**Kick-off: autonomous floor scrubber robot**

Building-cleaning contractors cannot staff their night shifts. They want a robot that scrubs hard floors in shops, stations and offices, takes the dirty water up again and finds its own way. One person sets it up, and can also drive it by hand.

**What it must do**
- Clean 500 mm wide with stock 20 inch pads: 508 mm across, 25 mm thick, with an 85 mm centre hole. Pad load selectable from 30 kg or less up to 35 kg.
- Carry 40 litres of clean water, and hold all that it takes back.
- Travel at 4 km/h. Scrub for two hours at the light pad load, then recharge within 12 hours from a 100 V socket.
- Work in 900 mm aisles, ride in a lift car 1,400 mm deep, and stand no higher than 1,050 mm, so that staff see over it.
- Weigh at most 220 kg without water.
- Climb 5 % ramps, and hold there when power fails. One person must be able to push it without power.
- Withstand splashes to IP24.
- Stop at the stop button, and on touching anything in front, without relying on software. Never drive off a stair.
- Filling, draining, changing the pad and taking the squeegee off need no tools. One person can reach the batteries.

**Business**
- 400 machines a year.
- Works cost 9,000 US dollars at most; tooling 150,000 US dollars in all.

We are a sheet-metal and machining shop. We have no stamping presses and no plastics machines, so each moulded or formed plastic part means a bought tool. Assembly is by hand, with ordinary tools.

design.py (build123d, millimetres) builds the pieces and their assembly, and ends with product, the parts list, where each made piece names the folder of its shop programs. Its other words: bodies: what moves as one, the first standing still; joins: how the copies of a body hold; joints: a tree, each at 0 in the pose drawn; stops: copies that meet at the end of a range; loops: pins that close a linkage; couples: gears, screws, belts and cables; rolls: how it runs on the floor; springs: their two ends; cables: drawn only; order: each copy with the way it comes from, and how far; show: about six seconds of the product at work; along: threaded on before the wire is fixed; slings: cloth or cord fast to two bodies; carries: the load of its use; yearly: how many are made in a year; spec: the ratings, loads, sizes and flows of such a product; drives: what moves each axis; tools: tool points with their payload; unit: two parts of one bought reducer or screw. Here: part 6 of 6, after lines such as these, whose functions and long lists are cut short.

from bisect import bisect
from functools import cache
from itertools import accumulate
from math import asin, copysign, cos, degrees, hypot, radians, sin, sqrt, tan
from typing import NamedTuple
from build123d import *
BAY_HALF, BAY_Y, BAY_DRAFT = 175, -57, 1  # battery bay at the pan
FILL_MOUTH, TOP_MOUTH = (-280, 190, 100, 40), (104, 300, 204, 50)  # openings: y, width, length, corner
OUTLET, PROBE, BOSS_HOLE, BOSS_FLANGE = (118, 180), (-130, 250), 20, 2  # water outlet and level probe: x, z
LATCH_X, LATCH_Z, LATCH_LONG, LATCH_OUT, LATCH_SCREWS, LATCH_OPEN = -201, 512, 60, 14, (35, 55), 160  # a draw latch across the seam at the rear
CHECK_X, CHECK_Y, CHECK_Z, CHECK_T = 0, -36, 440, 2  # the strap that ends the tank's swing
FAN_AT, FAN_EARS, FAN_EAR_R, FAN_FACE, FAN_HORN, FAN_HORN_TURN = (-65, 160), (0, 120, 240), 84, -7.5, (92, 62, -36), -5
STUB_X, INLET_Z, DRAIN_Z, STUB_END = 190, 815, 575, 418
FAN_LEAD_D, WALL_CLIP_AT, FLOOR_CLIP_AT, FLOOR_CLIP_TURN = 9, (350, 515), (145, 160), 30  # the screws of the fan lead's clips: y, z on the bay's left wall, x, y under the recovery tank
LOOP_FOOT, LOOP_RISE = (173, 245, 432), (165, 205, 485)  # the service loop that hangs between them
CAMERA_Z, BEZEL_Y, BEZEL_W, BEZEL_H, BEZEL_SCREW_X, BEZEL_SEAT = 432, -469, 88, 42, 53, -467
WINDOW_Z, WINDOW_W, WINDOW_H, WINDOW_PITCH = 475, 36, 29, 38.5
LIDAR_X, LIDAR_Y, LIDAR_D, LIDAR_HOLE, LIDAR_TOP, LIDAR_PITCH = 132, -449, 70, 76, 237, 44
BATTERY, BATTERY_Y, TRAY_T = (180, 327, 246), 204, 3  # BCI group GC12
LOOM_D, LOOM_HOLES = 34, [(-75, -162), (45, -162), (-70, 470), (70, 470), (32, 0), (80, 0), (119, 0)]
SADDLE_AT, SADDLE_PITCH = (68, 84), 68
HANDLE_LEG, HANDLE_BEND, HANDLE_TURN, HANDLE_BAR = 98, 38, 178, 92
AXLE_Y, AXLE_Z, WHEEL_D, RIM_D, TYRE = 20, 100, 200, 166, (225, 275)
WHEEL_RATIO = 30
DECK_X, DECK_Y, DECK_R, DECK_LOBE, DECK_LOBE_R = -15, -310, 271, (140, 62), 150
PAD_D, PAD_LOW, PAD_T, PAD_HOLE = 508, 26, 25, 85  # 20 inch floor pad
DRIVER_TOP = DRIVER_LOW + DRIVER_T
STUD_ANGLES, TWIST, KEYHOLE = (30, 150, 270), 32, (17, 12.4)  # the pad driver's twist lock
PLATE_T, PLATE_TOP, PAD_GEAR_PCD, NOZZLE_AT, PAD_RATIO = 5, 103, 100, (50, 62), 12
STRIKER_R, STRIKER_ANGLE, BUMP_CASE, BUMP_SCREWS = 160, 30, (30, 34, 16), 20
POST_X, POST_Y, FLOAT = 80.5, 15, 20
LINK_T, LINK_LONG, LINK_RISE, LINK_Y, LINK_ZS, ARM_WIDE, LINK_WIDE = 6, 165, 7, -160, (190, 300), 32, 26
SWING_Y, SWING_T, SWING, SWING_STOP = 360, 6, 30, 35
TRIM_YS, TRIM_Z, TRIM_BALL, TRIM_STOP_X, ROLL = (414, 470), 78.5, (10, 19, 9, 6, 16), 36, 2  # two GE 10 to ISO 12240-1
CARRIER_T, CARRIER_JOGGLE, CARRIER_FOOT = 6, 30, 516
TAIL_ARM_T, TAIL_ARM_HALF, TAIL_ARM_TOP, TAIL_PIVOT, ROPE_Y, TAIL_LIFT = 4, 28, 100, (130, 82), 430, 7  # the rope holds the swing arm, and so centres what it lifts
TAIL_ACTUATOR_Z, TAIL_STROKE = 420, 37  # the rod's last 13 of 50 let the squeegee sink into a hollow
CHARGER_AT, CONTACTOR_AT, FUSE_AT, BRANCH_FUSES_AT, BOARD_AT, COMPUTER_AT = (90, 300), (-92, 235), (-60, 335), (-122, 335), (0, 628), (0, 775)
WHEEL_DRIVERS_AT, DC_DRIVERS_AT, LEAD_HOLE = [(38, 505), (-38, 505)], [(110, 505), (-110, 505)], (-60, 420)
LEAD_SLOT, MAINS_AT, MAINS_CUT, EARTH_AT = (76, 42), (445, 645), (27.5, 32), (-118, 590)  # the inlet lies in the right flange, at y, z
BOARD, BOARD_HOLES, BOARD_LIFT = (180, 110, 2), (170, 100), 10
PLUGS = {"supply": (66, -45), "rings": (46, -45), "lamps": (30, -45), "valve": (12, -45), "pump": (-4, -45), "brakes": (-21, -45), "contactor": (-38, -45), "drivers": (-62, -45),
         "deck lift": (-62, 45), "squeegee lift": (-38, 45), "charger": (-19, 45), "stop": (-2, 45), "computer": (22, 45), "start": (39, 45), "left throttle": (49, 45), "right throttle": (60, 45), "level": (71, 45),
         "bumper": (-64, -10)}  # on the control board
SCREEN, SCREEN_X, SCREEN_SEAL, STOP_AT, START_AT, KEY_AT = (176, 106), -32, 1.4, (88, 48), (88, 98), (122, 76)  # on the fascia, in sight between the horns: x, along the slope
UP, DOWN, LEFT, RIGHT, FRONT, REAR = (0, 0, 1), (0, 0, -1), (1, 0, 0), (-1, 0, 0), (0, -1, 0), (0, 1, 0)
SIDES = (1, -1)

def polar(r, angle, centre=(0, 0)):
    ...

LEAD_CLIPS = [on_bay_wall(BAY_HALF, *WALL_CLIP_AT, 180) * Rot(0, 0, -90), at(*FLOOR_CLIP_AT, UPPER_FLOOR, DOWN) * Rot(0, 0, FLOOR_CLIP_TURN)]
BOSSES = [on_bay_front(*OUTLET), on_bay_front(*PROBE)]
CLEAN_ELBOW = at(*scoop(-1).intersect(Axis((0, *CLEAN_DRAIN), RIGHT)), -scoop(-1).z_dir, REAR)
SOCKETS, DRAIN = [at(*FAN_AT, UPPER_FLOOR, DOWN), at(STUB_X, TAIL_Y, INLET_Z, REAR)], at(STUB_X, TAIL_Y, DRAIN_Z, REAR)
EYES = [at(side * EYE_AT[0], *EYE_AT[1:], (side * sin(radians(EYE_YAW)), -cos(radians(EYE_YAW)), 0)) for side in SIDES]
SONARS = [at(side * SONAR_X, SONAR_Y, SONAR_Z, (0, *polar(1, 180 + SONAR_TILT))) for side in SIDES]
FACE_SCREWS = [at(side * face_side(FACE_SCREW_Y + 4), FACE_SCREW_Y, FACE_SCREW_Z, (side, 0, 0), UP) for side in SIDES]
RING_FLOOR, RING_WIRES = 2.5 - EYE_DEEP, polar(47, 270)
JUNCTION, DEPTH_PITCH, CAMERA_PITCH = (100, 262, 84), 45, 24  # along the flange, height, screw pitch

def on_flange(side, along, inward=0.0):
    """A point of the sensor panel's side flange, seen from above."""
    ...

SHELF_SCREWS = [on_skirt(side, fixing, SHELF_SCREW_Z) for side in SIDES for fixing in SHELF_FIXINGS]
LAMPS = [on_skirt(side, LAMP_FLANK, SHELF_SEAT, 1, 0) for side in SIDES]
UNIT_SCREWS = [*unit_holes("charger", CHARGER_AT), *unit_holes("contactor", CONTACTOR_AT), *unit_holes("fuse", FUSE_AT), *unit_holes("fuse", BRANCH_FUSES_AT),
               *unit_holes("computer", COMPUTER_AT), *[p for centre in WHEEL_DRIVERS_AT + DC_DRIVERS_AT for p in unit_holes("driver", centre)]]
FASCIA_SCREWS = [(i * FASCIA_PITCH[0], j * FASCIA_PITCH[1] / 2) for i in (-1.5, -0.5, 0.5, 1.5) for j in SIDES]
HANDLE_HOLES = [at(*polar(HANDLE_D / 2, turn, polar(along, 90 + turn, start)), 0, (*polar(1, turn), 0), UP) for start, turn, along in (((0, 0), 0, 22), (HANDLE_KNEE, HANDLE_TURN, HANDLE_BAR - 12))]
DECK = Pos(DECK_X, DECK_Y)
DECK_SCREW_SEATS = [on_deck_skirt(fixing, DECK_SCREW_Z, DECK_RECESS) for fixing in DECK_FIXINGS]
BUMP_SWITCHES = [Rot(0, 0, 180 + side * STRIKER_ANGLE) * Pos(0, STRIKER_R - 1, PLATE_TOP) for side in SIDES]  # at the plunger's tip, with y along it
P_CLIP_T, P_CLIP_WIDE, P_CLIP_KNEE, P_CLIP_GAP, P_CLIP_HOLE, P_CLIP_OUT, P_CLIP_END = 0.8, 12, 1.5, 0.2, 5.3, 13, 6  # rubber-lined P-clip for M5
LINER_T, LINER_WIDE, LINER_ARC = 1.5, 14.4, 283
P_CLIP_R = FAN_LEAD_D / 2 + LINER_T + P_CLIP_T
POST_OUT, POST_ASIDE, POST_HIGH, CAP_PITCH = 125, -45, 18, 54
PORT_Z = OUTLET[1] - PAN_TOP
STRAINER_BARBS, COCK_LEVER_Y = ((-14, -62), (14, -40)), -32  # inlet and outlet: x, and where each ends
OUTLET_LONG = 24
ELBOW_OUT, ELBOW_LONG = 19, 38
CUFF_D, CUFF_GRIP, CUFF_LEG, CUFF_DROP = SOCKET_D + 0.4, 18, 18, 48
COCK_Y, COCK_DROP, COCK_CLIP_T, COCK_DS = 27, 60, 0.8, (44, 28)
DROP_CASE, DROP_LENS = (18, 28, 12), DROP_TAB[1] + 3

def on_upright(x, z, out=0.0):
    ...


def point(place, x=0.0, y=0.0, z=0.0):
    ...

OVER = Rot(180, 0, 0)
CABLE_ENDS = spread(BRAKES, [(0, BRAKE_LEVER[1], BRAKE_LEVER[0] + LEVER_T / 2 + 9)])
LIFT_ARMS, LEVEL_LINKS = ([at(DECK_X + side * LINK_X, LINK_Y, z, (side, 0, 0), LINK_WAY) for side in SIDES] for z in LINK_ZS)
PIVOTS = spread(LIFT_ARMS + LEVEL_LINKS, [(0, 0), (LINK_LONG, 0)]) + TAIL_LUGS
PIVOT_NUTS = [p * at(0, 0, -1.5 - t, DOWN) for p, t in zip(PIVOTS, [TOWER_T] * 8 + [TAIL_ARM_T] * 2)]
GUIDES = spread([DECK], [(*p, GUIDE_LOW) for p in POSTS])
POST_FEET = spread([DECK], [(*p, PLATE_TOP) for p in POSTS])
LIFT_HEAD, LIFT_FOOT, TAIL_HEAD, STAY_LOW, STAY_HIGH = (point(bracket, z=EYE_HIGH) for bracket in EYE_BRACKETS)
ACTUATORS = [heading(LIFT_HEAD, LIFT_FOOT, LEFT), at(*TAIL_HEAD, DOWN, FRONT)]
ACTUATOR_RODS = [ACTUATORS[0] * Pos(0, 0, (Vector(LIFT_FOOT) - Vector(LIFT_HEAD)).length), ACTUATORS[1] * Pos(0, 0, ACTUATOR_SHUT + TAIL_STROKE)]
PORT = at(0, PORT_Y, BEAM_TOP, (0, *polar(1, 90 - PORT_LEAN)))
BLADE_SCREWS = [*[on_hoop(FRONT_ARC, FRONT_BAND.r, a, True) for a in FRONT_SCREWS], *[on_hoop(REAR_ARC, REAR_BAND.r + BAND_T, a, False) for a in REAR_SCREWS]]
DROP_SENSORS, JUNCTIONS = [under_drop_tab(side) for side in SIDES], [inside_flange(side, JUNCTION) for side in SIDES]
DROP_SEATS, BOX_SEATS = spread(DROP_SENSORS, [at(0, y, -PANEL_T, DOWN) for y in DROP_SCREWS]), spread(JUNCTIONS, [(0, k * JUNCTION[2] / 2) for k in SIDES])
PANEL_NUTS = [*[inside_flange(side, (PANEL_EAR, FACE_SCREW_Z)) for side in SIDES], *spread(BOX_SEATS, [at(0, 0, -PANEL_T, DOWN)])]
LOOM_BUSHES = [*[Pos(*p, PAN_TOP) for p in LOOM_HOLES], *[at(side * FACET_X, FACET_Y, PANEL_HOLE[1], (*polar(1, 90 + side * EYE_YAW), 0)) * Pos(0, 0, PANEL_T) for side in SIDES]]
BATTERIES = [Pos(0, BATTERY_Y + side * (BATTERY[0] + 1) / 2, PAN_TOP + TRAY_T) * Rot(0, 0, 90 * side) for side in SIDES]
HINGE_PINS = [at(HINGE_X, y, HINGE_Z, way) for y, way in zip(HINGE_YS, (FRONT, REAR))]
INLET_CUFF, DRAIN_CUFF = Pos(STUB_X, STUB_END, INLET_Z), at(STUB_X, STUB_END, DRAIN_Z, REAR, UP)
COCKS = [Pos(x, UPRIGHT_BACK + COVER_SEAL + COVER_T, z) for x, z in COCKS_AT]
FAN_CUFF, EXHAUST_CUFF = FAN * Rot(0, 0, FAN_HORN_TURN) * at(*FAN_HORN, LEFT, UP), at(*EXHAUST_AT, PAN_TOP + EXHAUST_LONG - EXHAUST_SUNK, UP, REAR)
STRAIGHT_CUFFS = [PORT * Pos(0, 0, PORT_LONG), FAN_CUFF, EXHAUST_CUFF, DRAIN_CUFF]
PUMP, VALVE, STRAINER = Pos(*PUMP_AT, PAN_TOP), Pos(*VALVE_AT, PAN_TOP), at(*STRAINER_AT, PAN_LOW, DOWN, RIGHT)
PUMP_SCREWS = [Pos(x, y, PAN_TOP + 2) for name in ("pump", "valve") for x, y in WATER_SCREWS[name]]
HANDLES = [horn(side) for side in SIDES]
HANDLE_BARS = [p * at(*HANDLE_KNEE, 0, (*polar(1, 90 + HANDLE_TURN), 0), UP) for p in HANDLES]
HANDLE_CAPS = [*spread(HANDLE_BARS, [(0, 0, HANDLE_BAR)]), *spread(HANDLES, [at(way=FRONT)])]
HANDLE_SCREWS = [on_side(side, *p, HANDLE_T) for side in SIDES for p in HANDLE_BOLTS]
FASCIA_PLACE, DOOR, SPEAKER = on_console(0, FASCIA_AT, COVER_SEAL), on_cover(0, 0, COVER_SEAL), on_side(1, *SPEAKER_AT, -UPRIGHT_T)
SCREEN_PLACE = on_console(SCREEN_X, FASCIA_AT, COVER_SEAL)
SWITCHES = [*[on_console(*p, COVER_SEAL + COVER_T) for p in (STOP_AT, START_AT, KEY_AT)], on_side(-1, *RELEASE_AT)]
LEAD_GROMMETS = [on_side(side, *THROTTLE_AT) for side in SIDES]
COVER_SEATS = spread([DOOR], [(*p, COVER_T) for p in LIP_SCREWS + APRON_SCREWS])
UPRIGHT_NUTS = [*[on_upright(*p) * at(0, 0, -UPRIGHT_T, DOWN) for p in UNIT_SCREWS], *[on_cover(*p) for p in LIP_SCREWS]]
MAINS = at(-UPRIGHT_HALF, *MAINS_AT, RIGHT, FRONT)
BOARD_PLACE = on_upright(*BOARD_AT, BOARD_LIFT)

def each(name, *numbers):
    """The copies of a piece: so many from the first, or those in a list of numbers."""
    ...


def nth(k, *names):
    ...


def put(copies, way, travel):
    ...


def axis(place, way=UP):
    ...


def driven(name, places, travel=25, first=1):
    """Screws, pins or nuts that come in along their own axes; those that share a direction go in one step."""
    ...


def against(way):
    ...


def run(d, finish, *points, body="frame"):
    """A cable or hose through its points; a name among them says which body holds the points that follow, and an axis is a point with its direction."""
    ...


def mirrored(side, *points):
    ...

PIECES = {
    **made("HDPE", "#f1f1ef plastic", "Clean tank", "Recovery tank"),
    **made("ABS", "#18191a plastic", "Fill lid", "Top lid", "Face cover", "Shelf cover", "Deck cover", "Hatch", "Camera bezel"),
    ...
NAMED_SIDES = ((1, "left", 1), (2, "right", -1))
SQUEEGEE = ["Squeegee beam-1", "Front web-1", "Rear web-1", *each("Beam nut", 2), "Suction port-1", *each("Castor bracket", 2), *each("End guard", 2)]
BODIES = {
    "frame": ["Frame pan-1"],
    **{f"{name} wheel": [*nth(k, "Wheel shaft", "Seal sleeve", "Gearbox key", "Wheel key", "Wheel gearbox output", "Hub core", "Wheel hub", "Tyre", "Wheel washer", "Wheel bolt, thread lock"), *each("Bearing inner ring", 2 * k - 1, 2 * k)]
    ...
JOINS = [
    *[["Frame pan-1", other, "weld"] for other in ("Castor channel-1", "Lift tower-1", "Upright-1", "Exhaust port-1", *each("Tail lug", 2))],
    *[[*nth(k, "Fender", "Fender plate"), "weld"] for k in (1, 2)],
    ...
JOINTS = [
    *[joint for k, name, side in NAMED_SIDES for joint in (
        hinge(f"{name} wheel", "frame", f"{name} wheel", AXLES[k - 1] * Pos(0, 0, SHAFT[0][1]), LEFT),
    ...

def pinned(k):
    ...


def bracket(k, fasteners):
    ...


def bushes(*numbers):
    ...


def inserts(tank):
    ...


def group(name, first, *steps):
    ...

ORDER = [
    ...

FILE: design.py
    group("deck", "Deck plate-1", put(nth(1, "Pad gearbox", "Pad gearbox output", "Pad motor stator", "Pad motor rotor"), UP, 50), put(each("Pad motor screw, thread lock", 4), DOWN, 25),
          put([*each("Guide post", 2), "Water nozzle-1", *each("Bumper mount", 4)], UP, 15), put([*each("Post screw, thread lock", 2), *each("Mount screw, thread lock", 4)], DOWN, 24), put("Pad key-1", REAR, 10),
          group("hub", "Pad hub-1", put(each("Drive dowel", 3), UP, 26), put("Gimbal pin-1", DOWN, 10)), put("@hub", DOWN, 26),
          group("gimbal", "Lock plate-1", put(nth(1, "Gimbal race", "Gimbal ball"), UP, 12), put("Lock spring-1", UP, 8), put(each("Catch screw", 3), UP, 16)), put("@gimbal", DOWN, 16),
          put("Pad washer-1", DOWN, 8), put("Pad bolt, thread lock-1", DOWN, 40), *[put(nth(k, "Bumper switch", "Bumper switch plunger"), UP, 20) for k in (1, 2)], put(each("Switch screw, thread lock", 4), UP, 24),
          group("bumper", "Bumper ring-1", *driven("Ring clinch nut", [p * OVER for p in DECK_SCREW_SEATS], 6)), put("@bumper", UP, 300), put(each("Ring screw, thread lock", 4), UP, 12),
          put(each("Deck spring", 2), UP, 150), put("Deck cover-1", UP, 330), *driven("Deck cover screw", DECK_SCREW_SEATS, 14), put(each("Hatch insert", 4), UP, 8),
          put("Hatch-1", UP, 10), put(each("Hatch screw", 4), UP, 14),
          group("yoke", "Yoke-1", put(each("Guide tube", 2), REAR, 40), put(each("Guide bush", 1, 3), DOWN, 18), put(each("Guide bush", 2, 4), UP, 18)),
          put("@yoke", UP, 210), put(each("Post washer", 2), UP, 10), put(each("Post screw, thread lock", 3, 4), UP, 20)),
    group("lift arms", "Cross bar-1", put("Lift arm-1", LEFT, 10), put("Lift arm-2", RIGHT, 10), *bushes(1, 2, 3, 4), *bracket(2, each("Bracket screw, thread lock", 1, 2))),
    put("@lift arms", FRONT, 60), put("Pivot screw, thread lock-1", LEFT, 25), put("Pivot screw, thread lock-3", RIGHT, 25), put(nth(1, "Actuator", "Actuator rod"), FRONT, 60), *pinned(1), *pinned(2),
    put("@deck", FRONT, 480), put("Pivot screw, thread lock-2", LEFT, 25), put("Pivot screw, thread lock-4", RIGHT, 25),
    *[step for k, _, side in NAMED_SIDES for step in (group(f"link {k}", f"Level link-{k}", *bushes(2 * k + 3, 2 * k + 4)), put(f"@link {k}", (side, 0, 0), 15))], *driven("Pivot screw, thread lock", PIVOTS[4:8], 25, 5),
    *driven("Pivot nut", PIVOT_NUTS[:8], 10),

    *[step for k, name, side in NAMED_SIDES for step in (
        group(f"{name} shelf", f"{name.title()} shelf arm-1", put(nth(k, "Lidar", "Amber lamp"), UP, 15), put([*each("Lidar screw", 2 * k - 1, 2 * k), *each("Lamp screw", 2 * k - 1, 2 * k)], DOWN, 15)),
        put(f"@{name} shelf", UP, 30))],
    put("Shelf cover-1", UP, 260), *driven("Shelf washer", SHELF_SCREWS, 8), *driven("Shelf screw", SHELF_SCREWS, 14),
    group("sensors", "Sensor panel-1", *driven("Clinch nut", PANEL_NUTS, 6, len(UPRIGHT_NUTS) + 1),
          *driven("Cable grommet", LOOM_BUSHES[len(LOOM_HOLES):], 10, len(LOOM_HOLES) + 1), put(["Camera-1", "Depth sensor-1"], FRONT, 10), put(each("Camera screw", 4), REAR, 12),
          *driven("Drop sensor", DROP_SENSORS, 10), *driven("Drop sensor screw", DROP_SEATS, 10), *driven("Junction box", JUNCTIONS, 10), *driven("Junction box screw", BOX_SEATS, 12)),
    put("@sensors", UP, 280), put([*each("Arm screw, thread lock", 2), *each("Panel screw, thread lock", 4)], UP, 16),
    group("face", "Face cover-1", put(["Sensor window-1", "Camera bezel-1"], REAR, 25), put(each("Bezel screw", 2), FRONT, 14),
          *[step for k in (1, 2) for out in [axis(EYES[k - 1])] for step in (
              group(f"eye {k}", f"Eye housing-{k}", put(f"Ring board-{k}", out, 20), put([f"Ring board screw-{3 * k - n}" for n in range(3)], out, 28),
                    group(f"lens {k}", f"Eye lens-{k}", put(f"Light diffuser-{k}", against(out), 5)), put(f"@lens {k}", out, 10)),
              put(f"@eye {k}", against(out), 25), put(f"Sonar sleeve-{k}", axis(SONARS[k - 1]), 16), put(f"Ultrasonic sensor-{k}", against(axis(SONARS[k - 1])), 16))]),
    put("@face", FRONT, 200), *driven("Face screw", FACE_SCREWS, 12),

    put(nth(1, "Water valve", "Water pump"), UP, 15), put(each("Pump screw", len(PUMP_SCREWS)), UP, 12), put("Port cuff-3", UP, 22), put("Hose clip-6", UP, 40),
    put(nth(1, "Strainer", "Strainer cock lever"), DOWN, 20), put(each("Strainer screw, thread lock", 2), DOWN, 12),
    group("clean tank", "Clean tank-1", *inserts("Clean tank-1"), put(each("Tank boss", 2), axis(BOSSES[0]), 18), put(["Water outlet-1", "Level probe-1"], axis(BOSSES[0]), 30), put("Drain elbow-1", axis(CLEAN_ELBOW), 10),
          put(["Lower hinge leaf-1", *each("Rubber buffer", 2)], UP, 10), put([*each("Hinge screw", 4), *each("Buffer screw", 2)], UP, 16)),
    put("@clean tank", UP, 760), put(each("Tank bolt", 4), DOWN, 110), put(nth(1, "Gas spring tube", "Gas spring rod"), UP, 380), *pinned(4),
    put(each("Tie rod", 2), UP, 20), put(each("Strap nut", 2), UP, 275), put("Battery tray-1", UP, 400), put(each("Battery", 2), UP, 400), put("Battery strap-1", UP, 30), put(each("Strap nut", 3, 4), UP, 16),
    group("recovery tank", "Recovery tank-1", *inserts("Recovery tank-1"), *driven("Pipe socket", SOCKETS, 50), put("Drain spigot-1", REAR, 14), put("Hose clip-1", UP, 420),
          *[{"put": [name], "path": [[0, -out, 0], [-110, out - 245, 0], [0, 0, 300]]} for name, out in (("Hose clip-2", 20), ("Inlet elbow-1", 70))],
          *[step for k, cuff in enumerate(("Elbow cuff-1", "Port cuff-4"), 1) for step in (group(f"cuff {k}", cuff, put(f"Hose clip-{k + 2}", FRONT, 18)), put(f"@cuff {k}", REAR, 22))],
          group("standpipe", "Standpipe-1", put("Baffle-1", REAR, 15), put(nth(1, "Float cage", "Float ball"), DOWN, 26)), put("@standpipe", UP, 420),
          put("Fan gasket-1", DOWN, 20), group("fan", "Suction fan-1", put("Port cuff-2", axis(FAN_CUFF), 22), put("Hose clip-5", axis(FAN_CUFF), 40)), put("@fan", DOWN, 25),
          put(each("Fan screw, thread lock", 3), DOWN, 22), put("Upper hinge leaf-1", DOWN, 10), put(each("Hinge screw", 5, 6, 7, 8), DOWN, 12),
          *bracket(5, each("Bracket screw, thread lock", 5, 6)), put("Check strap-1", DOWN, 10), put("Check strap washer-2", DOWN, 6), put("Check strap screw-2", DOWN, 14),
          put(nth(2, "Lead clip", "Lead clip liner"), DOWN, 10), put("Lead clip screw-2", DOWN, 20)),
    put("@recovery tank", UP, 520), *driven("Hinge pin", HINGE_PINS, 128), put(each("Hinge clip", 4), LEFT, 12),
    put(nth(1, "Latch base", "Latch handle", "Latch keeper"), REAR, 20), put(each("Latch screw", 4), REAR, 14),
    # The fan lead's wall clip, the gas spring's upper pin and the strap's lower screw go in with the tank held open; their ways are given with it shut
    *[{"put": nth(1, *names), "path": [axis(LEAD_CLIPS[0], (0, 0, 20)), [LEAD_HOLE[0] - BAY_HALF + 20, 0, LEAD_HOLE[1] - 3 - WALL_CLIP_AT[1]], [0, 180, 0]]}
      for names in (("Lead clip", "Lead clip liner"), ("Lead clip screw",))],
    *[{"put": [name], "path": [[0, 20, 0.35], [40, 0, 0], [0, 400, 0], [LEAD_HOLE[0] - CHECK_X - 40, 0, LEAD_HOLE[1] + 9 - CHECK_Z], [0, 180, 0]]} for name in nth(1, "Check strap washer", "Check strap screw")],
    {"put": ["Clevis pin-5"], "path": [[0, 300, 0], [LEAD_HOLE[0] - STAY_HIGH[0], 0, LEAD_HOLE[1] + 9 - STAY_HIGH[2]], [0, 230, 0]]}, pinned(5)[1],

    {"put": ["Computer-1"], "path": [[0, 12, 0], [0, 0, -150], [0, 100, 0]]}, {"put": ["Speaker-1"], "path": [[-40, 0, 0], [0, 100, 0]]}, put(each("Console screw", 5, 6), LEFT, 10),
    put(nth(1, "Brake release", "Brake release handle"), RIGHT, 50), put("Switch nut-4", LEFT, 45), *driven("Lead grommet", LEAD_GROMMETS, 8),
    put([*nth(1, "Charger", "Contactor", "Main fuse", "Branch fuses"), *each("Wheel driver", 2), *each("DC motor driver", 2), *each("Board standoff", 4)], REAR, 110),
    put("Mains inlet-1", RIGHT, 36), put("Inlet boot-1", LEFT, 24), put("Inlet cap-1", RIGHT, 8),
    put("Earth nut-1", REAR, 14), put(each("Unit screw, thread lock", len(UNIT_SCREWS)), REAR, 12), put("Control board-1", REAR, 100), put(each("Board screw", 4), REAR, 12),
    put(nth(2, "Actuator", "Actuator rod"), REAR, 100), *pinned(3),

    *[step for k, _, side in NAMED_SIDES for out in [axis(HANDLE_BARS[k - 1])] for step in (
        group(f"handle {k}", f"Handle bracket-{k}", put([f"Handle-{k}", "Hose hanger-1"][:3 - k], (side, 0, 0), 10), put(f"Grip-{k}", out, HANDLE_BAR + 5), put(f"Throttle lever-{k}", out, 30),
              put(f"Handle cap-{k}", out, 16), put(f"Handle cap-{k + 2}", axis(HANDLE_CAPS[k + 1]), 16)), put(f"@handle {k}", (side, 0, 0), 8))],
    *driven("Handle bolt", HANDLE_SCREWS, 20), *[{"put": each("Handle nut", 2 * k - 1, 2 * k), "path": [[-60 * side, 0, 0], [0, 0, -70], [0, 40, 0]]} for k, _, side in NAMED_SIDES],
    group("console", "Fascia-1", put(nth(1, "Fascia seal", "Screen seal"), against(axis(FASCIA_PLACE)), 8), put("Touch panel-1", against(axis(FASCIA_PLACE)), 10), put(each("Console screw", 4), axis(FASCIA_PLACE), 10),
          *[put(nth(1, *parts), axis(FASCIA_PLACE), 50) for parts in (("Emergency stop", "Emergency stop head"), ("Start button", "Start button cap"), ("Key switch", "Switch key"))],
          put(each("Switch nut", 3), against(axis(FASCIA_PLACE)), 45)),
    {"put": ["@console"], "path": [axis(FASCIA_PLACE, (0, 0, 46)), axis(FASCIA_PLACE, (0, -200, 0))]},
    group("door", "Rear cover-1", put(each("Splash guard", 2), FRONT, 15), put("Cover seal-1", FRONT, 15), put(nth(1, "Cock clip", "Small cock clip"), REAR, 10), put(each("Clip screw", 2), REAR, 14), put(each("Clip nut", 2), FRONT, 10)),
    put("@door", REAR, 30), *driven("Rear cover screw", [*COVER_SEATS, *[FASCIA_PLACE] * len(FASCIA_SCREWS)], 14), put(nth(1, "Drain cock", "Small drain cock"), UP, 74),

    group("squeegee", SQUEEGEE[0], put(SQUEEGEE[1:5], DOWN, 10), put(SQUEEGEE[5:], UP, 10), put("Port cuff-1", axis(PORT), 22), put("Front blade-1", FRONT, 15), put("Front band-1", FRONT, 15),
          put("Rear blade-1", REAR, 15), put("Rear band-1", REAR, 15), *driven("Blade screw", BLADE_SCREWS, 12),
          *[step for k in (1, 2) for step in (
              {"group": f"squeegee castor {k}", "steps": [{"put": nth(k, "Squeegee castor stem", "Squeegee castor fork", "Squeegee castor wheel")}, put(f"Height nut-{2 * k - 1}", UP, 22)]},
              put(f"@squeegee castor {k}", DOWN, 30))], put(each("Height nut", 2, 4), UP, 14),
          put(each("Roller block", 2), DOWN, 10), put(each("Wall roller", 2), UP, 10), put(each("Roller screw", 2), UP, 40)),
    put("@squeegee", REAR, 240), put(each("Star knob", 2), UP, 24),
    group("pad", "Pad driver-1", put(each("Drive stud", 3), UP, 10),
          put("Hook facing-1", DOWN, 10), put("Pad lock base-1", DOWN, 10), put(each("Pad lock washer", 3), DOWN, 20), put(each("Pad lock screw, thread lock", 3), DOWN, 25),
          put("Pad-1", DOWN, 30), put("Pad lock-1", DOWN, 30)),
    {"put": ["@pad"], "turn": {"at": point(DECK, z=DRIVER_TOP), "axis": list(UP), "angle": TWIST}, "path": [[0, 0, -PAD_LOW], [0, -540, 0]]},
    put("Fill lid-1", UP, 60), group("top lid", "Top lid-1", put("Lid gasket-1", DOWN, 30), put("Lid strip-1", DOWN, 30)), put("@top lid", UP, 60),
]


def plug(name, aside=0):
    """Where a lead leaves its plug on the control board."""
    return [point(BOARD_PLACE, PLUGS[name][0] + aside, PLUGS[name][1], z) for z in (BOARD[2], 28)]


def socket(centre, aside, long=50):
    """Where a lead leaves a socket under a unit on the upright."""
    return point(on_upright(*centre), -aside, -long - 5, 20)


def under_pan(side, lane, aside, behind=0):
    x, y = LOOM_HOLES[3][0] + aside, LOOM_HOLES[3][1] + behind
    return mirrored(side, (x, y + 2, 205), (x, y, 155), ((x + lane) / 2, y - 30, 124 - behind), (lane, 400, 143), (lane, 378, 147), (lane, 268, 147))


def in_clip(place):
    """Where the fan's lead enters and leaves a clip."""
    return [Axis(point(place, -P_CLIP_OUT, k * LINER_WIDE / 2, P_CLIP_R), axis(place, REAR)) for k in (-1, 1)]


def from_box(side, along, z, *points):
    x, y = on_flange(1, JUNCTION[0] + along, 16)
    return mirrored(side, (x, y, JUNCTION[1] + z * 35), (x, y, JUNCTION[1] + z * 50), *points)


RED, WIRE, HOSE = "red rubber", "black rubber", "dark grey plastic"
POSTS_AT = [point(battery, POST_ASIDE, k * POST_OUT, BATTERY[2] + POST_HIGH) for battery in BATTERIES for k in SIDES]
LOAD_STUD, FEED_STUD = (point(on_upright(*CONTACTOR_AT), 0, k * 16, 72) for k in (-1, 1))

# Rails: 24 V from two 12 V 155 Ah batteries in series, through the 80 A main fuse (16 mm2 leads); the 18 A charger feeds in through 25 A.
#   Scrubbing at 27 kg takes 40 A (pad 17, fan 16, wheels 4, the rest 3): 2.2 hours to 80 % discharge. At 42 kg it takes 49 A, for 1.7 hours.
#   Mains, only while it charges: the capped and fused inlet, a sheathed lead to the charger, and an earth wire to a stud of its own in the upright.
#   Behind the 100 A contactor, each on a fuse and a twin lead of its own: the pad driver (29 A, 50 A peak; 40 A fuse, 2 x 6 mm2),
#   the fan driver (16 A) and two wheel drivers (8 A, 20 A peak) on 20 A fuses and 2 x 2.5 mm2.
#   Through the 10 A blade fuse and the key switch to the control board: 24 V for computer and lamps; 5 V 0.5 A and 3.3 V for the logic.
#   SAFE, 24 V 5 A: the board's 24 V through both contacts of the stop button and the charger's interlock contact, which opens while mains is on.
#   It alone feeds the contactor coil, the brakes, both actuator bridges, the pump, the valve and the drivers' logic. Each output has a resettable fuse, and no two sockets are alike.
#   CLEAR: SAFE through both bumper switches in series, to the forward-enable inputs of the wheel and pad drivers and to the controller. The fan driver's is fed from SAFE.
#   3 mm of the deck cover's travel opens it: wheels and pad stop without software, and the robot can only back away.
# Wheel motors, brakes and encoders: one loom each from their drivers; the brakes take their 24 V from the control board.
#   The drivers brake and reverse with 10 A at most, 300 N at the tyres, as the spring brakes do; with the clean tank full to the brim the castors would lift at 450 N, or on 11 degrees.
#   Without power, the pull handle frees both brakes by one Bowden cable: its sheath bears on the right lever, and its wire pulls the left one.
# Pad motor and fan: a twin lead each from a DC motor driver. All four drivers hang on the control board's CAN bus.
#   The fan's lead crosses to the recovery tank beside the hinge: a P-clip holds it on each tank, and between the two it hangs free in a service loop that rises as the tank opens.
# Actuators with potentiometers: bridges on the control board. Pump, valve, amber lamps, rings and contactor coil: its low-side switches.
# Start button, throttles and the clean tank's level probe: inputs of the control board. The fan driver senses a full recovery tank, as its current drops when the float shuts.
# The fascia's leads hang in service loops, and each throttle has a plug of its own that passes the holes on its way.
# Lidars, camera, depth, ultrasonic and drop sensors: through a junction box on each side and its trunk to the computer.
# The switched leads of the lamps and of the rings run to the left and the right box, which a cross lead joins.
# Lugs, plugs, cable ties, the clips of the water hoses and the thimble and swage of the squeegee's rope are not drawn
CABLES = [
    run(9, WIRE, POSTS_AT[1], (125, 226, 450), (125, 182, 450), POSTS_AT[2]),
    run(9, RED, POSTS_AT[0], (-116, 276, 444), (-90, 340, 440), (-77, 382, 427), (-74, 403, 417), (-72, 423, 398), (-70, 428, 369)),
    run(9, WIRE, POSTS_AT[3], (-125, 180, 447), (-96, 244, 450), (-68, 330, 440), (-60, 382, 427), (-58, 403, 417), (-54, 423, 398), (-52, 428, 369)),
    run(9, RED, (-68, 426, 301), (-68, 442, 280), (-78, 470, 272), FEED_STUD),
    run(9, RED, LOAD_STUD, (-120, 472, 226), (-136, 448, 250), (-130, 428, 278), (-126, 424, 301)),
    run(9, WIRE, (-82, 420, 320), (-100, 420, 320)),
    run(6, WIRE, socket(CHARGER_AT, -4, 88), (72, 430, 186), (40, 446, 180), (-16, 452, 184), (-42, 440, 230), (-48, 424, 275), (-48, 422, 301)),
    run(3, WIRE, *plug("charger"), (30, 456, 640), (76, 452, 590), (76, 450, 440), (80, 432, 408), (84, 424, 388)),
    run(7, WIRE, point(MAINS, 0, 1.5, -32), point(MAINS, 0, 1.5, -48), (-100, 448, 632), (-112, 452, 610), (-146, 452, 580), (-154, 436, 520), (-154, 426, 260), (-140, 432, 190), (-90, 440, 170), (0, 456, 167),
        (66, 442, 169), (92, 428, 184), socket(CHARGER_AT, 4, 88)),
    run(2.5, "#9fb52b plastic", point(MAINS, 0, -3.5, -32), point(MAINS, 0, -3.5, -44), (-113, 440, 632), (-116, 426, 606), point(on_upright(*EARTH_AT), z=10)),
    *[run(d, WIRE, *via, socket(centre, -18)) for d, centre, via in (
        (9, DC_DRIVERS_AT[1], [(-132, 424, 369)]), (9, WHEEL_DRIVERS_AT[1], [(-112, 424, 369), (-106, 436, 394), (-84, 448, 412), (-62, 438, 428)]),
        (9, WHEEL_DRIVERS_AT[0], [(-112, 434, 350), (-104, 462, 366), (-60, 474, 408), (-10, 462, 426), (16, 446, 432)]),
        (12, DC_DRIVERS_AT[0], [(-130, 434, 335), (-122, 472, 352), (-60, 490, 408), (10, 488, 414), (64, 468, 412), (88, 440, 422)]))],
    run(8, WIRE, socket(WHEEL_DRIVERS_AT[0], 18), (62, 456, 420), (76, 476, 360), *under_pan(1, 76, 9.5, -2), (76, 150, 131), (76, 84, 131), (76, AXLE_Y + 32, AXLE_Z + 24)),
    run(8, WIRE, socket(WHEEL_DRIVERS_AT[1], 18), (-26, 436, 436), (-40, 456, 400), (-50, 476, 330), (-54, 476, 250), *under_pan(-1, 76, 9.5, -2)[1:], (-76, 150, 131), (-76, 84, 131), (-76, AXLE_Y + 32, AXLE_Z + 24)),
    run(12, WIRE, socket(DC_DRIVERS_AT[0], 18), (126, 448, 416), (108, 476, 370), (78, 476, 290), *under_pan(1, 54, -7, -2), (54, SADDLE_AT[1], 148), (54, 0, 146.5), (50, -80, 147), (46, -138, 141), (45, -163, 160),
        (47, -168, 230), (54, -180, 350), (48, -212, 420), "deck", (26, -262, 424), (DECK_X + 30, DECK_Y + 22, 372)),
    run(FAN_LEAD_D, WIRE, socket(DC_DRIVERS_AT[1], 18), (-88, 417, 435), (-76, 396, 430), (-30, 350, 440), (40, 356, 470), (96, 384, 514), Axis((137, 394, 528), LEFT), *in_clip(LEAD_CLIPS[0]),
        "recovery tank", Axis(LOOP_FOOT, FRONT), Axis(LOOP_RISE, UP), *in_clip(LEAD_CLIPS[1]), (94, 140, 534), (58, 124, 504), (20, 122, 464), (FAN_AT[0] + 40, FAN_AT[1] - 23, 450)),
    run(5, WIRE, (-78, 428, 369), (-92, 448, 386), (-136, 470, 460), (-112, 488, 560), (-60, 490, 684), (30, 488, 704), (100, 488, 650), (138, 468, 668), (142, 432, 724), point(SWITCHES[2], -3, -7.5, -36)),
    run(5, WIRE, point(SWITCHES[2], 3, -7.5, -36), (130, 428, 724), (126, 458, 676), (90, 480, 630), (10, 484, 622), (-48, 470, 596), *plug("supply")[::-1]),
    run(4, WIRE, *plug("contactor"), (10, 468, 560), (-50, 474, 470), (-64, 464, 330), (-58, 452, 270), (-73, 432, 255)),
    *[run(4, WIRE, *plug("brakes", -3 * side), (21 + 10 * side, 456, 570), (side * 30 + 6, 452, 548), (side * 38, 436, 535)) for side in SIDES],
    *[run(4, WIRE, *plug("drivers", 4 * k - 6), ((62 + x) / 2, 458 + 4 * k, 566 - 2 * k), (x, 458, 530), (x + (high > 440) * 5, high, 505)) for k, (x, high) in enumerate([(110, 444), (38, 436), (-38, 436), (-110, 444)])],
    run(5, WIRE, *plug("deck lift"), (40, 478, 640), (-60, 482, 560), (-34, 480, 440), (-42, 484, 380), (-46, 484, 260), *under_pan(-1, 54, -7, -2), (-54, 0, 150), (-66, -100, 149), (-75, -144, 146), (-75, -164, 172),
        (-70, -172, 260), "lift actuator", (-62, -192, 312), point(ACTUATORS[0], -38, -20 * axis(ACTUATORS[0], REAR)[0], 37)),
    run(5, WIRE, *plug("squeegee lift"), (20, 468, 630), (0, 470, 520), point(ACTUATORS[1], -38, 0, 23)),
    *[run(4, WIRE, *plug(name), *via, (-28, 456, 462), (-36 + aside, 424, 426 + aside), (-38 + aside, 396, 425 + aside), (-70, 350, 456 + aside), (-150, 290, 450 + aside), (-156, 80, 436 + aside), (-146 - aside, 16, 418), (-134 - aside, -8, 362), *end)
      for name, via, aside, end in (("pump", [(-8, 462, 550)], 0, [(-140, -14, 240), point(PUMP, -40, 0, PORT_Z + 18)]), ("valve", [(-16, 462, 550)], -5, [(-60, -8, 310), (-8, -24, 250), point(VALVE, z=62)]),
                                    ("level", [(-60, 462, 640), (-26, 466, 550)], 5, [(-132, -14, 270), point(BOSSES[1], z=BOSS_FLANGE + 12)]))],
    run(5, WIRE, *plug("computer"), (-14, 440, 700), socket(COMPUTER_AT, 0, 35)),
    run(6, WIRE, *plug("stop"), (20, 468, 660), (66, 474, 630), (106, 462, 650), (110, 436, 700), (96, 424, 738), point(SWITCHES[0], z=-43)),
    run(4, WIRE, *plug("start"), (-22, 468, 664), (40, 482, 664), (96, 474, 690), (112, 440, 724), (106, 414, 768), point(SWITCHES[1], -7.5, 0, -36)),
    *[run(4, WIRE, *plug(f"{name} throttle"), (side * 60 - 28, 464, 700), (side * 124, 478, 710), *[point(LEAD_GROMMETS[k - 1], z=z) for z in (-12, 0, 8)], *mirrored(side, (187, 479, 726), (178, 478, 800), (194, 480, 852)),
          *[point(HANDLES[k - 1], *p) for p in ((18, 16), (11, 22), (0, 48), *[polar(HANDLE_BEND, HANDLE_TURN * n / 4, (-HANDLE_BEND, HANDLE_LEG)) for n in range(5)])],
          point(HANDLES[k - 1] * HANDLE_HOLES[1], 0, 26, -14), point(HANDLES[k - 1] * HANDLE_HOLES[1], 0, -1, -1)) for k, name, side in NAMED_SIDES],
    run(5, WIRE, socket(COMPUTER_AT, 25, 35), (22, 432, 710), (0, 458, 694), (-44, 474, 706), (-58, 464, 740), (-48, 448, 768), point(SCREEN_PLACE, 0, -20, -16 - SCREEN_SEAL)),
    run(3, WIRE, socket(COMPUTER_AT, -25, 35), (-16, 432, 712), (30, 450, 686), (96, 452, 640), (122, 442, 610), point(SPEAKER, z=-22)),
    run(5, WIRE, point(SWITCHES[3], z=-43), (-96, 474, 590), (-72, 478, 548), (-54, 486, 440), (-50, 484, 300), *under_pan(-1, 44, -7, 8.5), (-54, 214, 128), (-98, 160, 108), (-120, 112, 101), (-100, 78, 100),
        point(CABLE_ENDS[1], z=10)),
    run(2, "stainless steel", point(CABLE_ENDS[1], z=-22), point(CABLE_ENDS[0], z=-22)),
    run(4, WIRE, *plug("bumper"), (58, 468, 590), (44, 480, 520), (44, 484, 404), (50, 484, 300), *under_pan(1, 44, -7, 8.5), (44, 100, 149), (44, 72, 149), (12, 24, 149), (2, -30, 149), (-6, -130, 149), (-24, -194, 151),
        "deck", *[point(DECK, *p) for p in ((-20, 92, 172), (-30, 66, 150), (-40, 62, 122), (-74, 48, 112), (-102, 16, 110), (-94, -40, 110), (-56, -70, 111))], point(DECK * BUMP_SWITCHES[1], 6, -BUMP_CASE[1] - 12, 8)),
    run(4, WIRE, "deck", point(DECK * BUMP_SWITCHES[1], -6, -BUMP_CASE[1] - 12, 8), *[point(DECK, side * 24, -82, 111) for side in (-1, 1)], point(DECK * BUMP_SWITCHES[0], 6, -BUMP_CASE[1] - 12, 8)),
    *[cable for k, side in enumerate(SIDES) for cable in (
        run(4, WIRE, *plug(("lamps", "rings")[k]), *mirrored(side, (64, 474, 570), (108, 478, 536), (112, 480, 440), (94, 468, 340), (66, 468, 268)), *under_pan(side, 86, 1, -9), *mirrored(side, (84, SADDLE_AT[1], 150),
            (72, 40, 149), (72, -20, 149), (122, -106, 150), (146, -180, 148), (151, -209, 161), (158, -221, 180)), from_box(side, 24, -1)[0]),
        run(8, WIRE, socket(COMPUTER_AT, side * 50, 35), *mirrored(side, (52, 430, 708), (60, 456, 682), (72, 472, 612), (100, 470, 540), (100, 474, 440), (80, 484, 330)), *under_pan(side, 65, 1, 9),
            *mirrored(side, (65, SADDLE_AT[1], 149), (65, -20, 148), (108, -112, 149), (138, -185, 149), (146, -222, 166)), from_box(side, 18, -1)[0]),
        run(5, WIRE, from_box(side, -4, -1)[0], *mirrored(side, (170, -290, 190), (150, -350, 178), (136, -392, 176), (LIDAR_X, LIDAR_Y + LIDAR_D / 2, 176))),
        run(3, WIRE, *from_box(side, -20, -1, (176, -306, 198), (178, -334, 194)), point(LAMPS[k], 0, 31, -24)),
        run(3, WIRE, *from_box(side, -20, 1, (168, -304, 350), (152, -338, 386)), point(DROP_SENSORS[k], 0, -8, 8), point(DROP_SENSORS[k], 0, DROP_LENS - 1 - DROP_CASE[1], 6)),
        run(3, WIRE, *from_box(side, -6, 1, (164, -290, 358), (132, -345, 372), (112, -395, 368)), point(EYES[k], *RING_WIRES, -30), point(EYES[k], *RING_WIRES, RING_FLOOR)),
        run(3, WIRE, *from_box(side, 6, 1, (160, -286, 374), (120, -350, 386), (70, -394, 380)), point(SONARS[k], z=-48), point(SONARS[k], z=-26)),
        run(4, WIRE, *from_box(side, 18, 1, (168, -270, 392), (124, -350, 436), (104, -396, 440), (84, -420, (436, 458)[k]), *([(48, -428, CAMERA_Z), (20, -428, CAMERA_Z)], [(70, -426, 473), (52, -426, WINDOW_Z)])[k])))],
    run(4, WIRE, from_box(1, 24, 1)[0], (172, -250, 330), (160, -236, 440), (90, -236, 470), (-90, -236, 470), (-160, -236, 440), (-172, -250, 330), from_box(-1, 24, 1)[0]),
    run(3, "stainless steel", "squeegee rod", point(ACTUATOR_RODS[1], z=9), "squeegee", (0, ROPE_Y + 3, TRIM_Z + CARRIER_T / 2)),

    run(10, "clear", Axis(point(BOSSES[0], z=BOSS_FLANGE + OUTLET_LONG), REAR), Axis((119, -3.5, 163), (0, 1, -2)), Axis((119, 24, 145.5), REAR), (124, 56, 143), (138, 82, 142), point(STRAINER, *STRAINER_BARBS[0], 13)),
    run(10, "clear", point(STRAINER, *STRAINER_BARBS[1], 13), (120, 108, 142), (98, 62, 145), (85, 24, 145.5), (81, -1, 156), (73, -14, 174), (54, -23, 180), point(VALVE, 28, 0, PORT_Z)),
    run(10, "clear", point(VALVE, -28, 0, PORT_Z), point(PUMP, 66, 0, PORT_Z)),
    run(10, "clear", point(PUMP, 38, 0, PORT_Z + 34), (-66, -24, 245), (-22, -24, 276), (24, -16, 268), (42, 0, 232), (36, 8, 192), (28, 0, 157), (20, -30, 140), (16, -80, 146), (26, -186, 147),
        "deck", (33, -216, 162), (35, -239, 154), point(DECK, *NOZZLE_AT, PLATE_TOP + 24)),
    run(42, HOSE, "recovery tank", point(INLET_CUFF, 0, CUFF_LEG, -CUFF_DROP), (STUB_X, 436, 690), "frame", (STUB_X + 6, 476, 628), (162, 559, 578), (83, 617, 478), (29, 648, 329),  # a stretch hose: it gives as the tank opens
        "squeegee", point(PORT, z=160), point(STRAIGHT_CUFFS[0], z=24)),
    run(42, HOSE, "recovery tank", Axis(point(DRAIN_CUFF, z=24), REAR),  # the drain leaves along the hinge's axis, and so stays clear of the upright as the tank opens
        "frame", (186, 527, 537), (152, 584, 447), (150, 596, 315), (50, 581, 232), (-53, 552, 295), (-61, 535, 425), Axis(point(COCKS[0], 0, COCK_Y, -COCK_DROP), UP)),
    run(24, "clear", point(CLEAN_ELBOW, ELBOW_LONG, 0, ELBOW_OUT), (-230, 424, 188), (-200, 496, 232), (-152, 532, 340), (-122, 526, 480), point(COCKS[1], 0, COCK_Y - (COCK_DS[0] - COCK_DS[1]) / 2, -COCK_DROP)),  # 19 bore: it empties the tank in 3 minutes
    run(42, HOSE, "recovery tank", Axis(point(FAN_CUFF, z=24), axis(FAN_CUFF)), (127, 180, 510),  # the exhaust runs along the hinge, and its bow straightens as the tank opens
        "frame", (157, 115, 519), (158, 38, 506), (143, -11, 463), (77, -43, 406), (61, -44, 342), (105, -30, 254), Axis(point(EXHAUST_CUFF, z=24), DOWN)),
]

product = {
    "name": "Autonomous floor scrubber robot",
    "yearly": 400,
    "pieces": PIECES,
    "bodies": BODIES,
    "joins": JOINS,
    "joints": JOINTS,
    "stops": [
        {"joint": "deck float", "at": 0, "between": ["Post washer-1", "Guide tube-1"]},
        {"joint": "deck float", "at": FLOAT, "between": ["Guide post-1", "Guide tube-1"]},
        *[{"joint": "squeegee swing", "at": side * SWING, "between": ["Swing stop-1", "Tail arm-1"]} for side in SIDES],
        *[{"joint": "squeegee roll", "at": side * ROLL, "between": ["Beam carrier-1", f"Roll stop, thread lock-{k}"]} for k, _, side in NAMED_SIDES],
        {"joint": "tank", "at": 0, "between": ["Recovery tank-1", "Rubber buffer-1"]},
    ],
    "slings": [["Check strap-1", "frame", "recovery tank"]],
    "loops": [
        {"between": ["lift rod", "lift arms"], "at": LIFT_FOOT, "axis": list(LEFT)},
        *[{"between": [f"{name} link", "yoke"], "at": point(LEVEL_LINKS[k - 1], LINK_LONG), "axis": list(LEFT)} for k, name, _ in NAMED_SIDES],
        {"between": ["stay tube", "recovery tank"], "at": STAY_HIGH, "axis": list(REAR)},
    ],
    "couples": [
        *[{"follows": f"{name} rotor", "drive": f"{name} wheel", "ratio": WHEEL_RATIO, "between": nth(k, "Wheel motor rotor", "Wheel gearbox output"), "unit": True} for k, name, _ in NAMED_SIDES],
        {"follows": "pad rotor", "drive": "pad", "ratio": PAD_RATIO, "between": nth(1, "Pad motor rotor", "Pad gearbox output"), "unit": True},
        {"follows": "tail arm", "drive": "squeegee lift", "ratio": TAIL_LIFT / TAIL_STROKE, "cable": True},  # the rope only pulls, and the squeegee floats when it is slack
    ],
    "springs": [{"copy": f"Deck spring-{k}", "from": ["deck", point(POST_FEET[k - 1])], "to": ["yoke", point(GUIDES[k - 1])]} for k in (1, 2)],
    "rolls": {"along": list(FRONT), "wheels": [wheel for k, name, _ in NAMED_SIDES for wheel in (
        [f"{name} wheel", f"Tyre-{k}"], [f"{name} castor roll", f"Castor wheel-{k}"], [f"{name} squeegee castor roll", f"Squeegee castor wheel-{k}"])]},
    "drives": [
        *[{"joint": f"{name} wheel", "by": nth(k, "Wheel motor stator", "Wheel motor rotor"), "rated": 12, "peak": 30, "speed": 636, "brake": True} for k, name, _ in NAMED_SIDES],
        {"joint": "pad", "by": nth(1, "Pad motor stator", "Pad motor rotor"), "rated": 21, "peak": 42, "speed": 1380},
        # The actuators have no brakes: their screws lock themselves
        *[{"joint": joint, "by": nth(k, "Actuator", "Actuator rod"), "rated": 1100, "peak": 1300, "speed": 6, "brake": True} for k, joint in ((1, "deck lift"), (2, "squeegee lift"))],
    ],
    "tools": [{"on": "Pad-1", "at": point(DECK, z=PAD_LOW), "payload_kg": 0}, {"on": "Clean tank-1", "at": [0, -75, 444], "payload_kg": 40}],
    "carries": [{"on": ["Clean tank-1"], "newtons": 450}, {"on": ["Recovery tank-1"], "newtons": 410}],  # each when it is full
    "cables": CABLES,
    "order": ORDER,
    "show": [
        {"light": True, "move": {"deck lift": 11, "deck float": 7.5, "pad": 360}, "seconds": 0.9},
        {"move": {"roll": 450, "pad": 2160, "squeegee swing": 16}, "seconds": 1.4, "steady": True},
        {"move": {"roll": 900, "pad": 3960, "squeegee swing": -16}, "seconds": 1.4, "steady": True},
        {"move": {"deck lift": 0, "deck float": 0, "pad": 4320, "squeegee swing": 0, "squeegee lift": TAIL_STROKE, "latch": LATCH_OPEN}, "seconds": 0.9},
        {"move": {"tank": 70}, "seconds": 0.9},
        {"move": {"tank": 0, "squeegee lift": 0}, "seconds": 0.9},
        {"move": {"latch": 0}, "seconds": 0.4},
    ],
    "spec": {"grams": 165000, "volts": 24, "watts": 1000, "run_hours": 2, "ip": 24,
             "flows": [{"of": "water", "bar": 0.05, "in": [0, FILL_MOUTH[0], 600], "out": point(BOSSES[0], z=OUTLET_LONG), "bore": 4},
                       {"of": "air", "bar": 0.15, "in": point(INLET_CUFF, 0, CUFF_LEG, 4 - CUFF_DROP), "out": point(FAN_CUFF, z=20), "bore": 28}]},
}
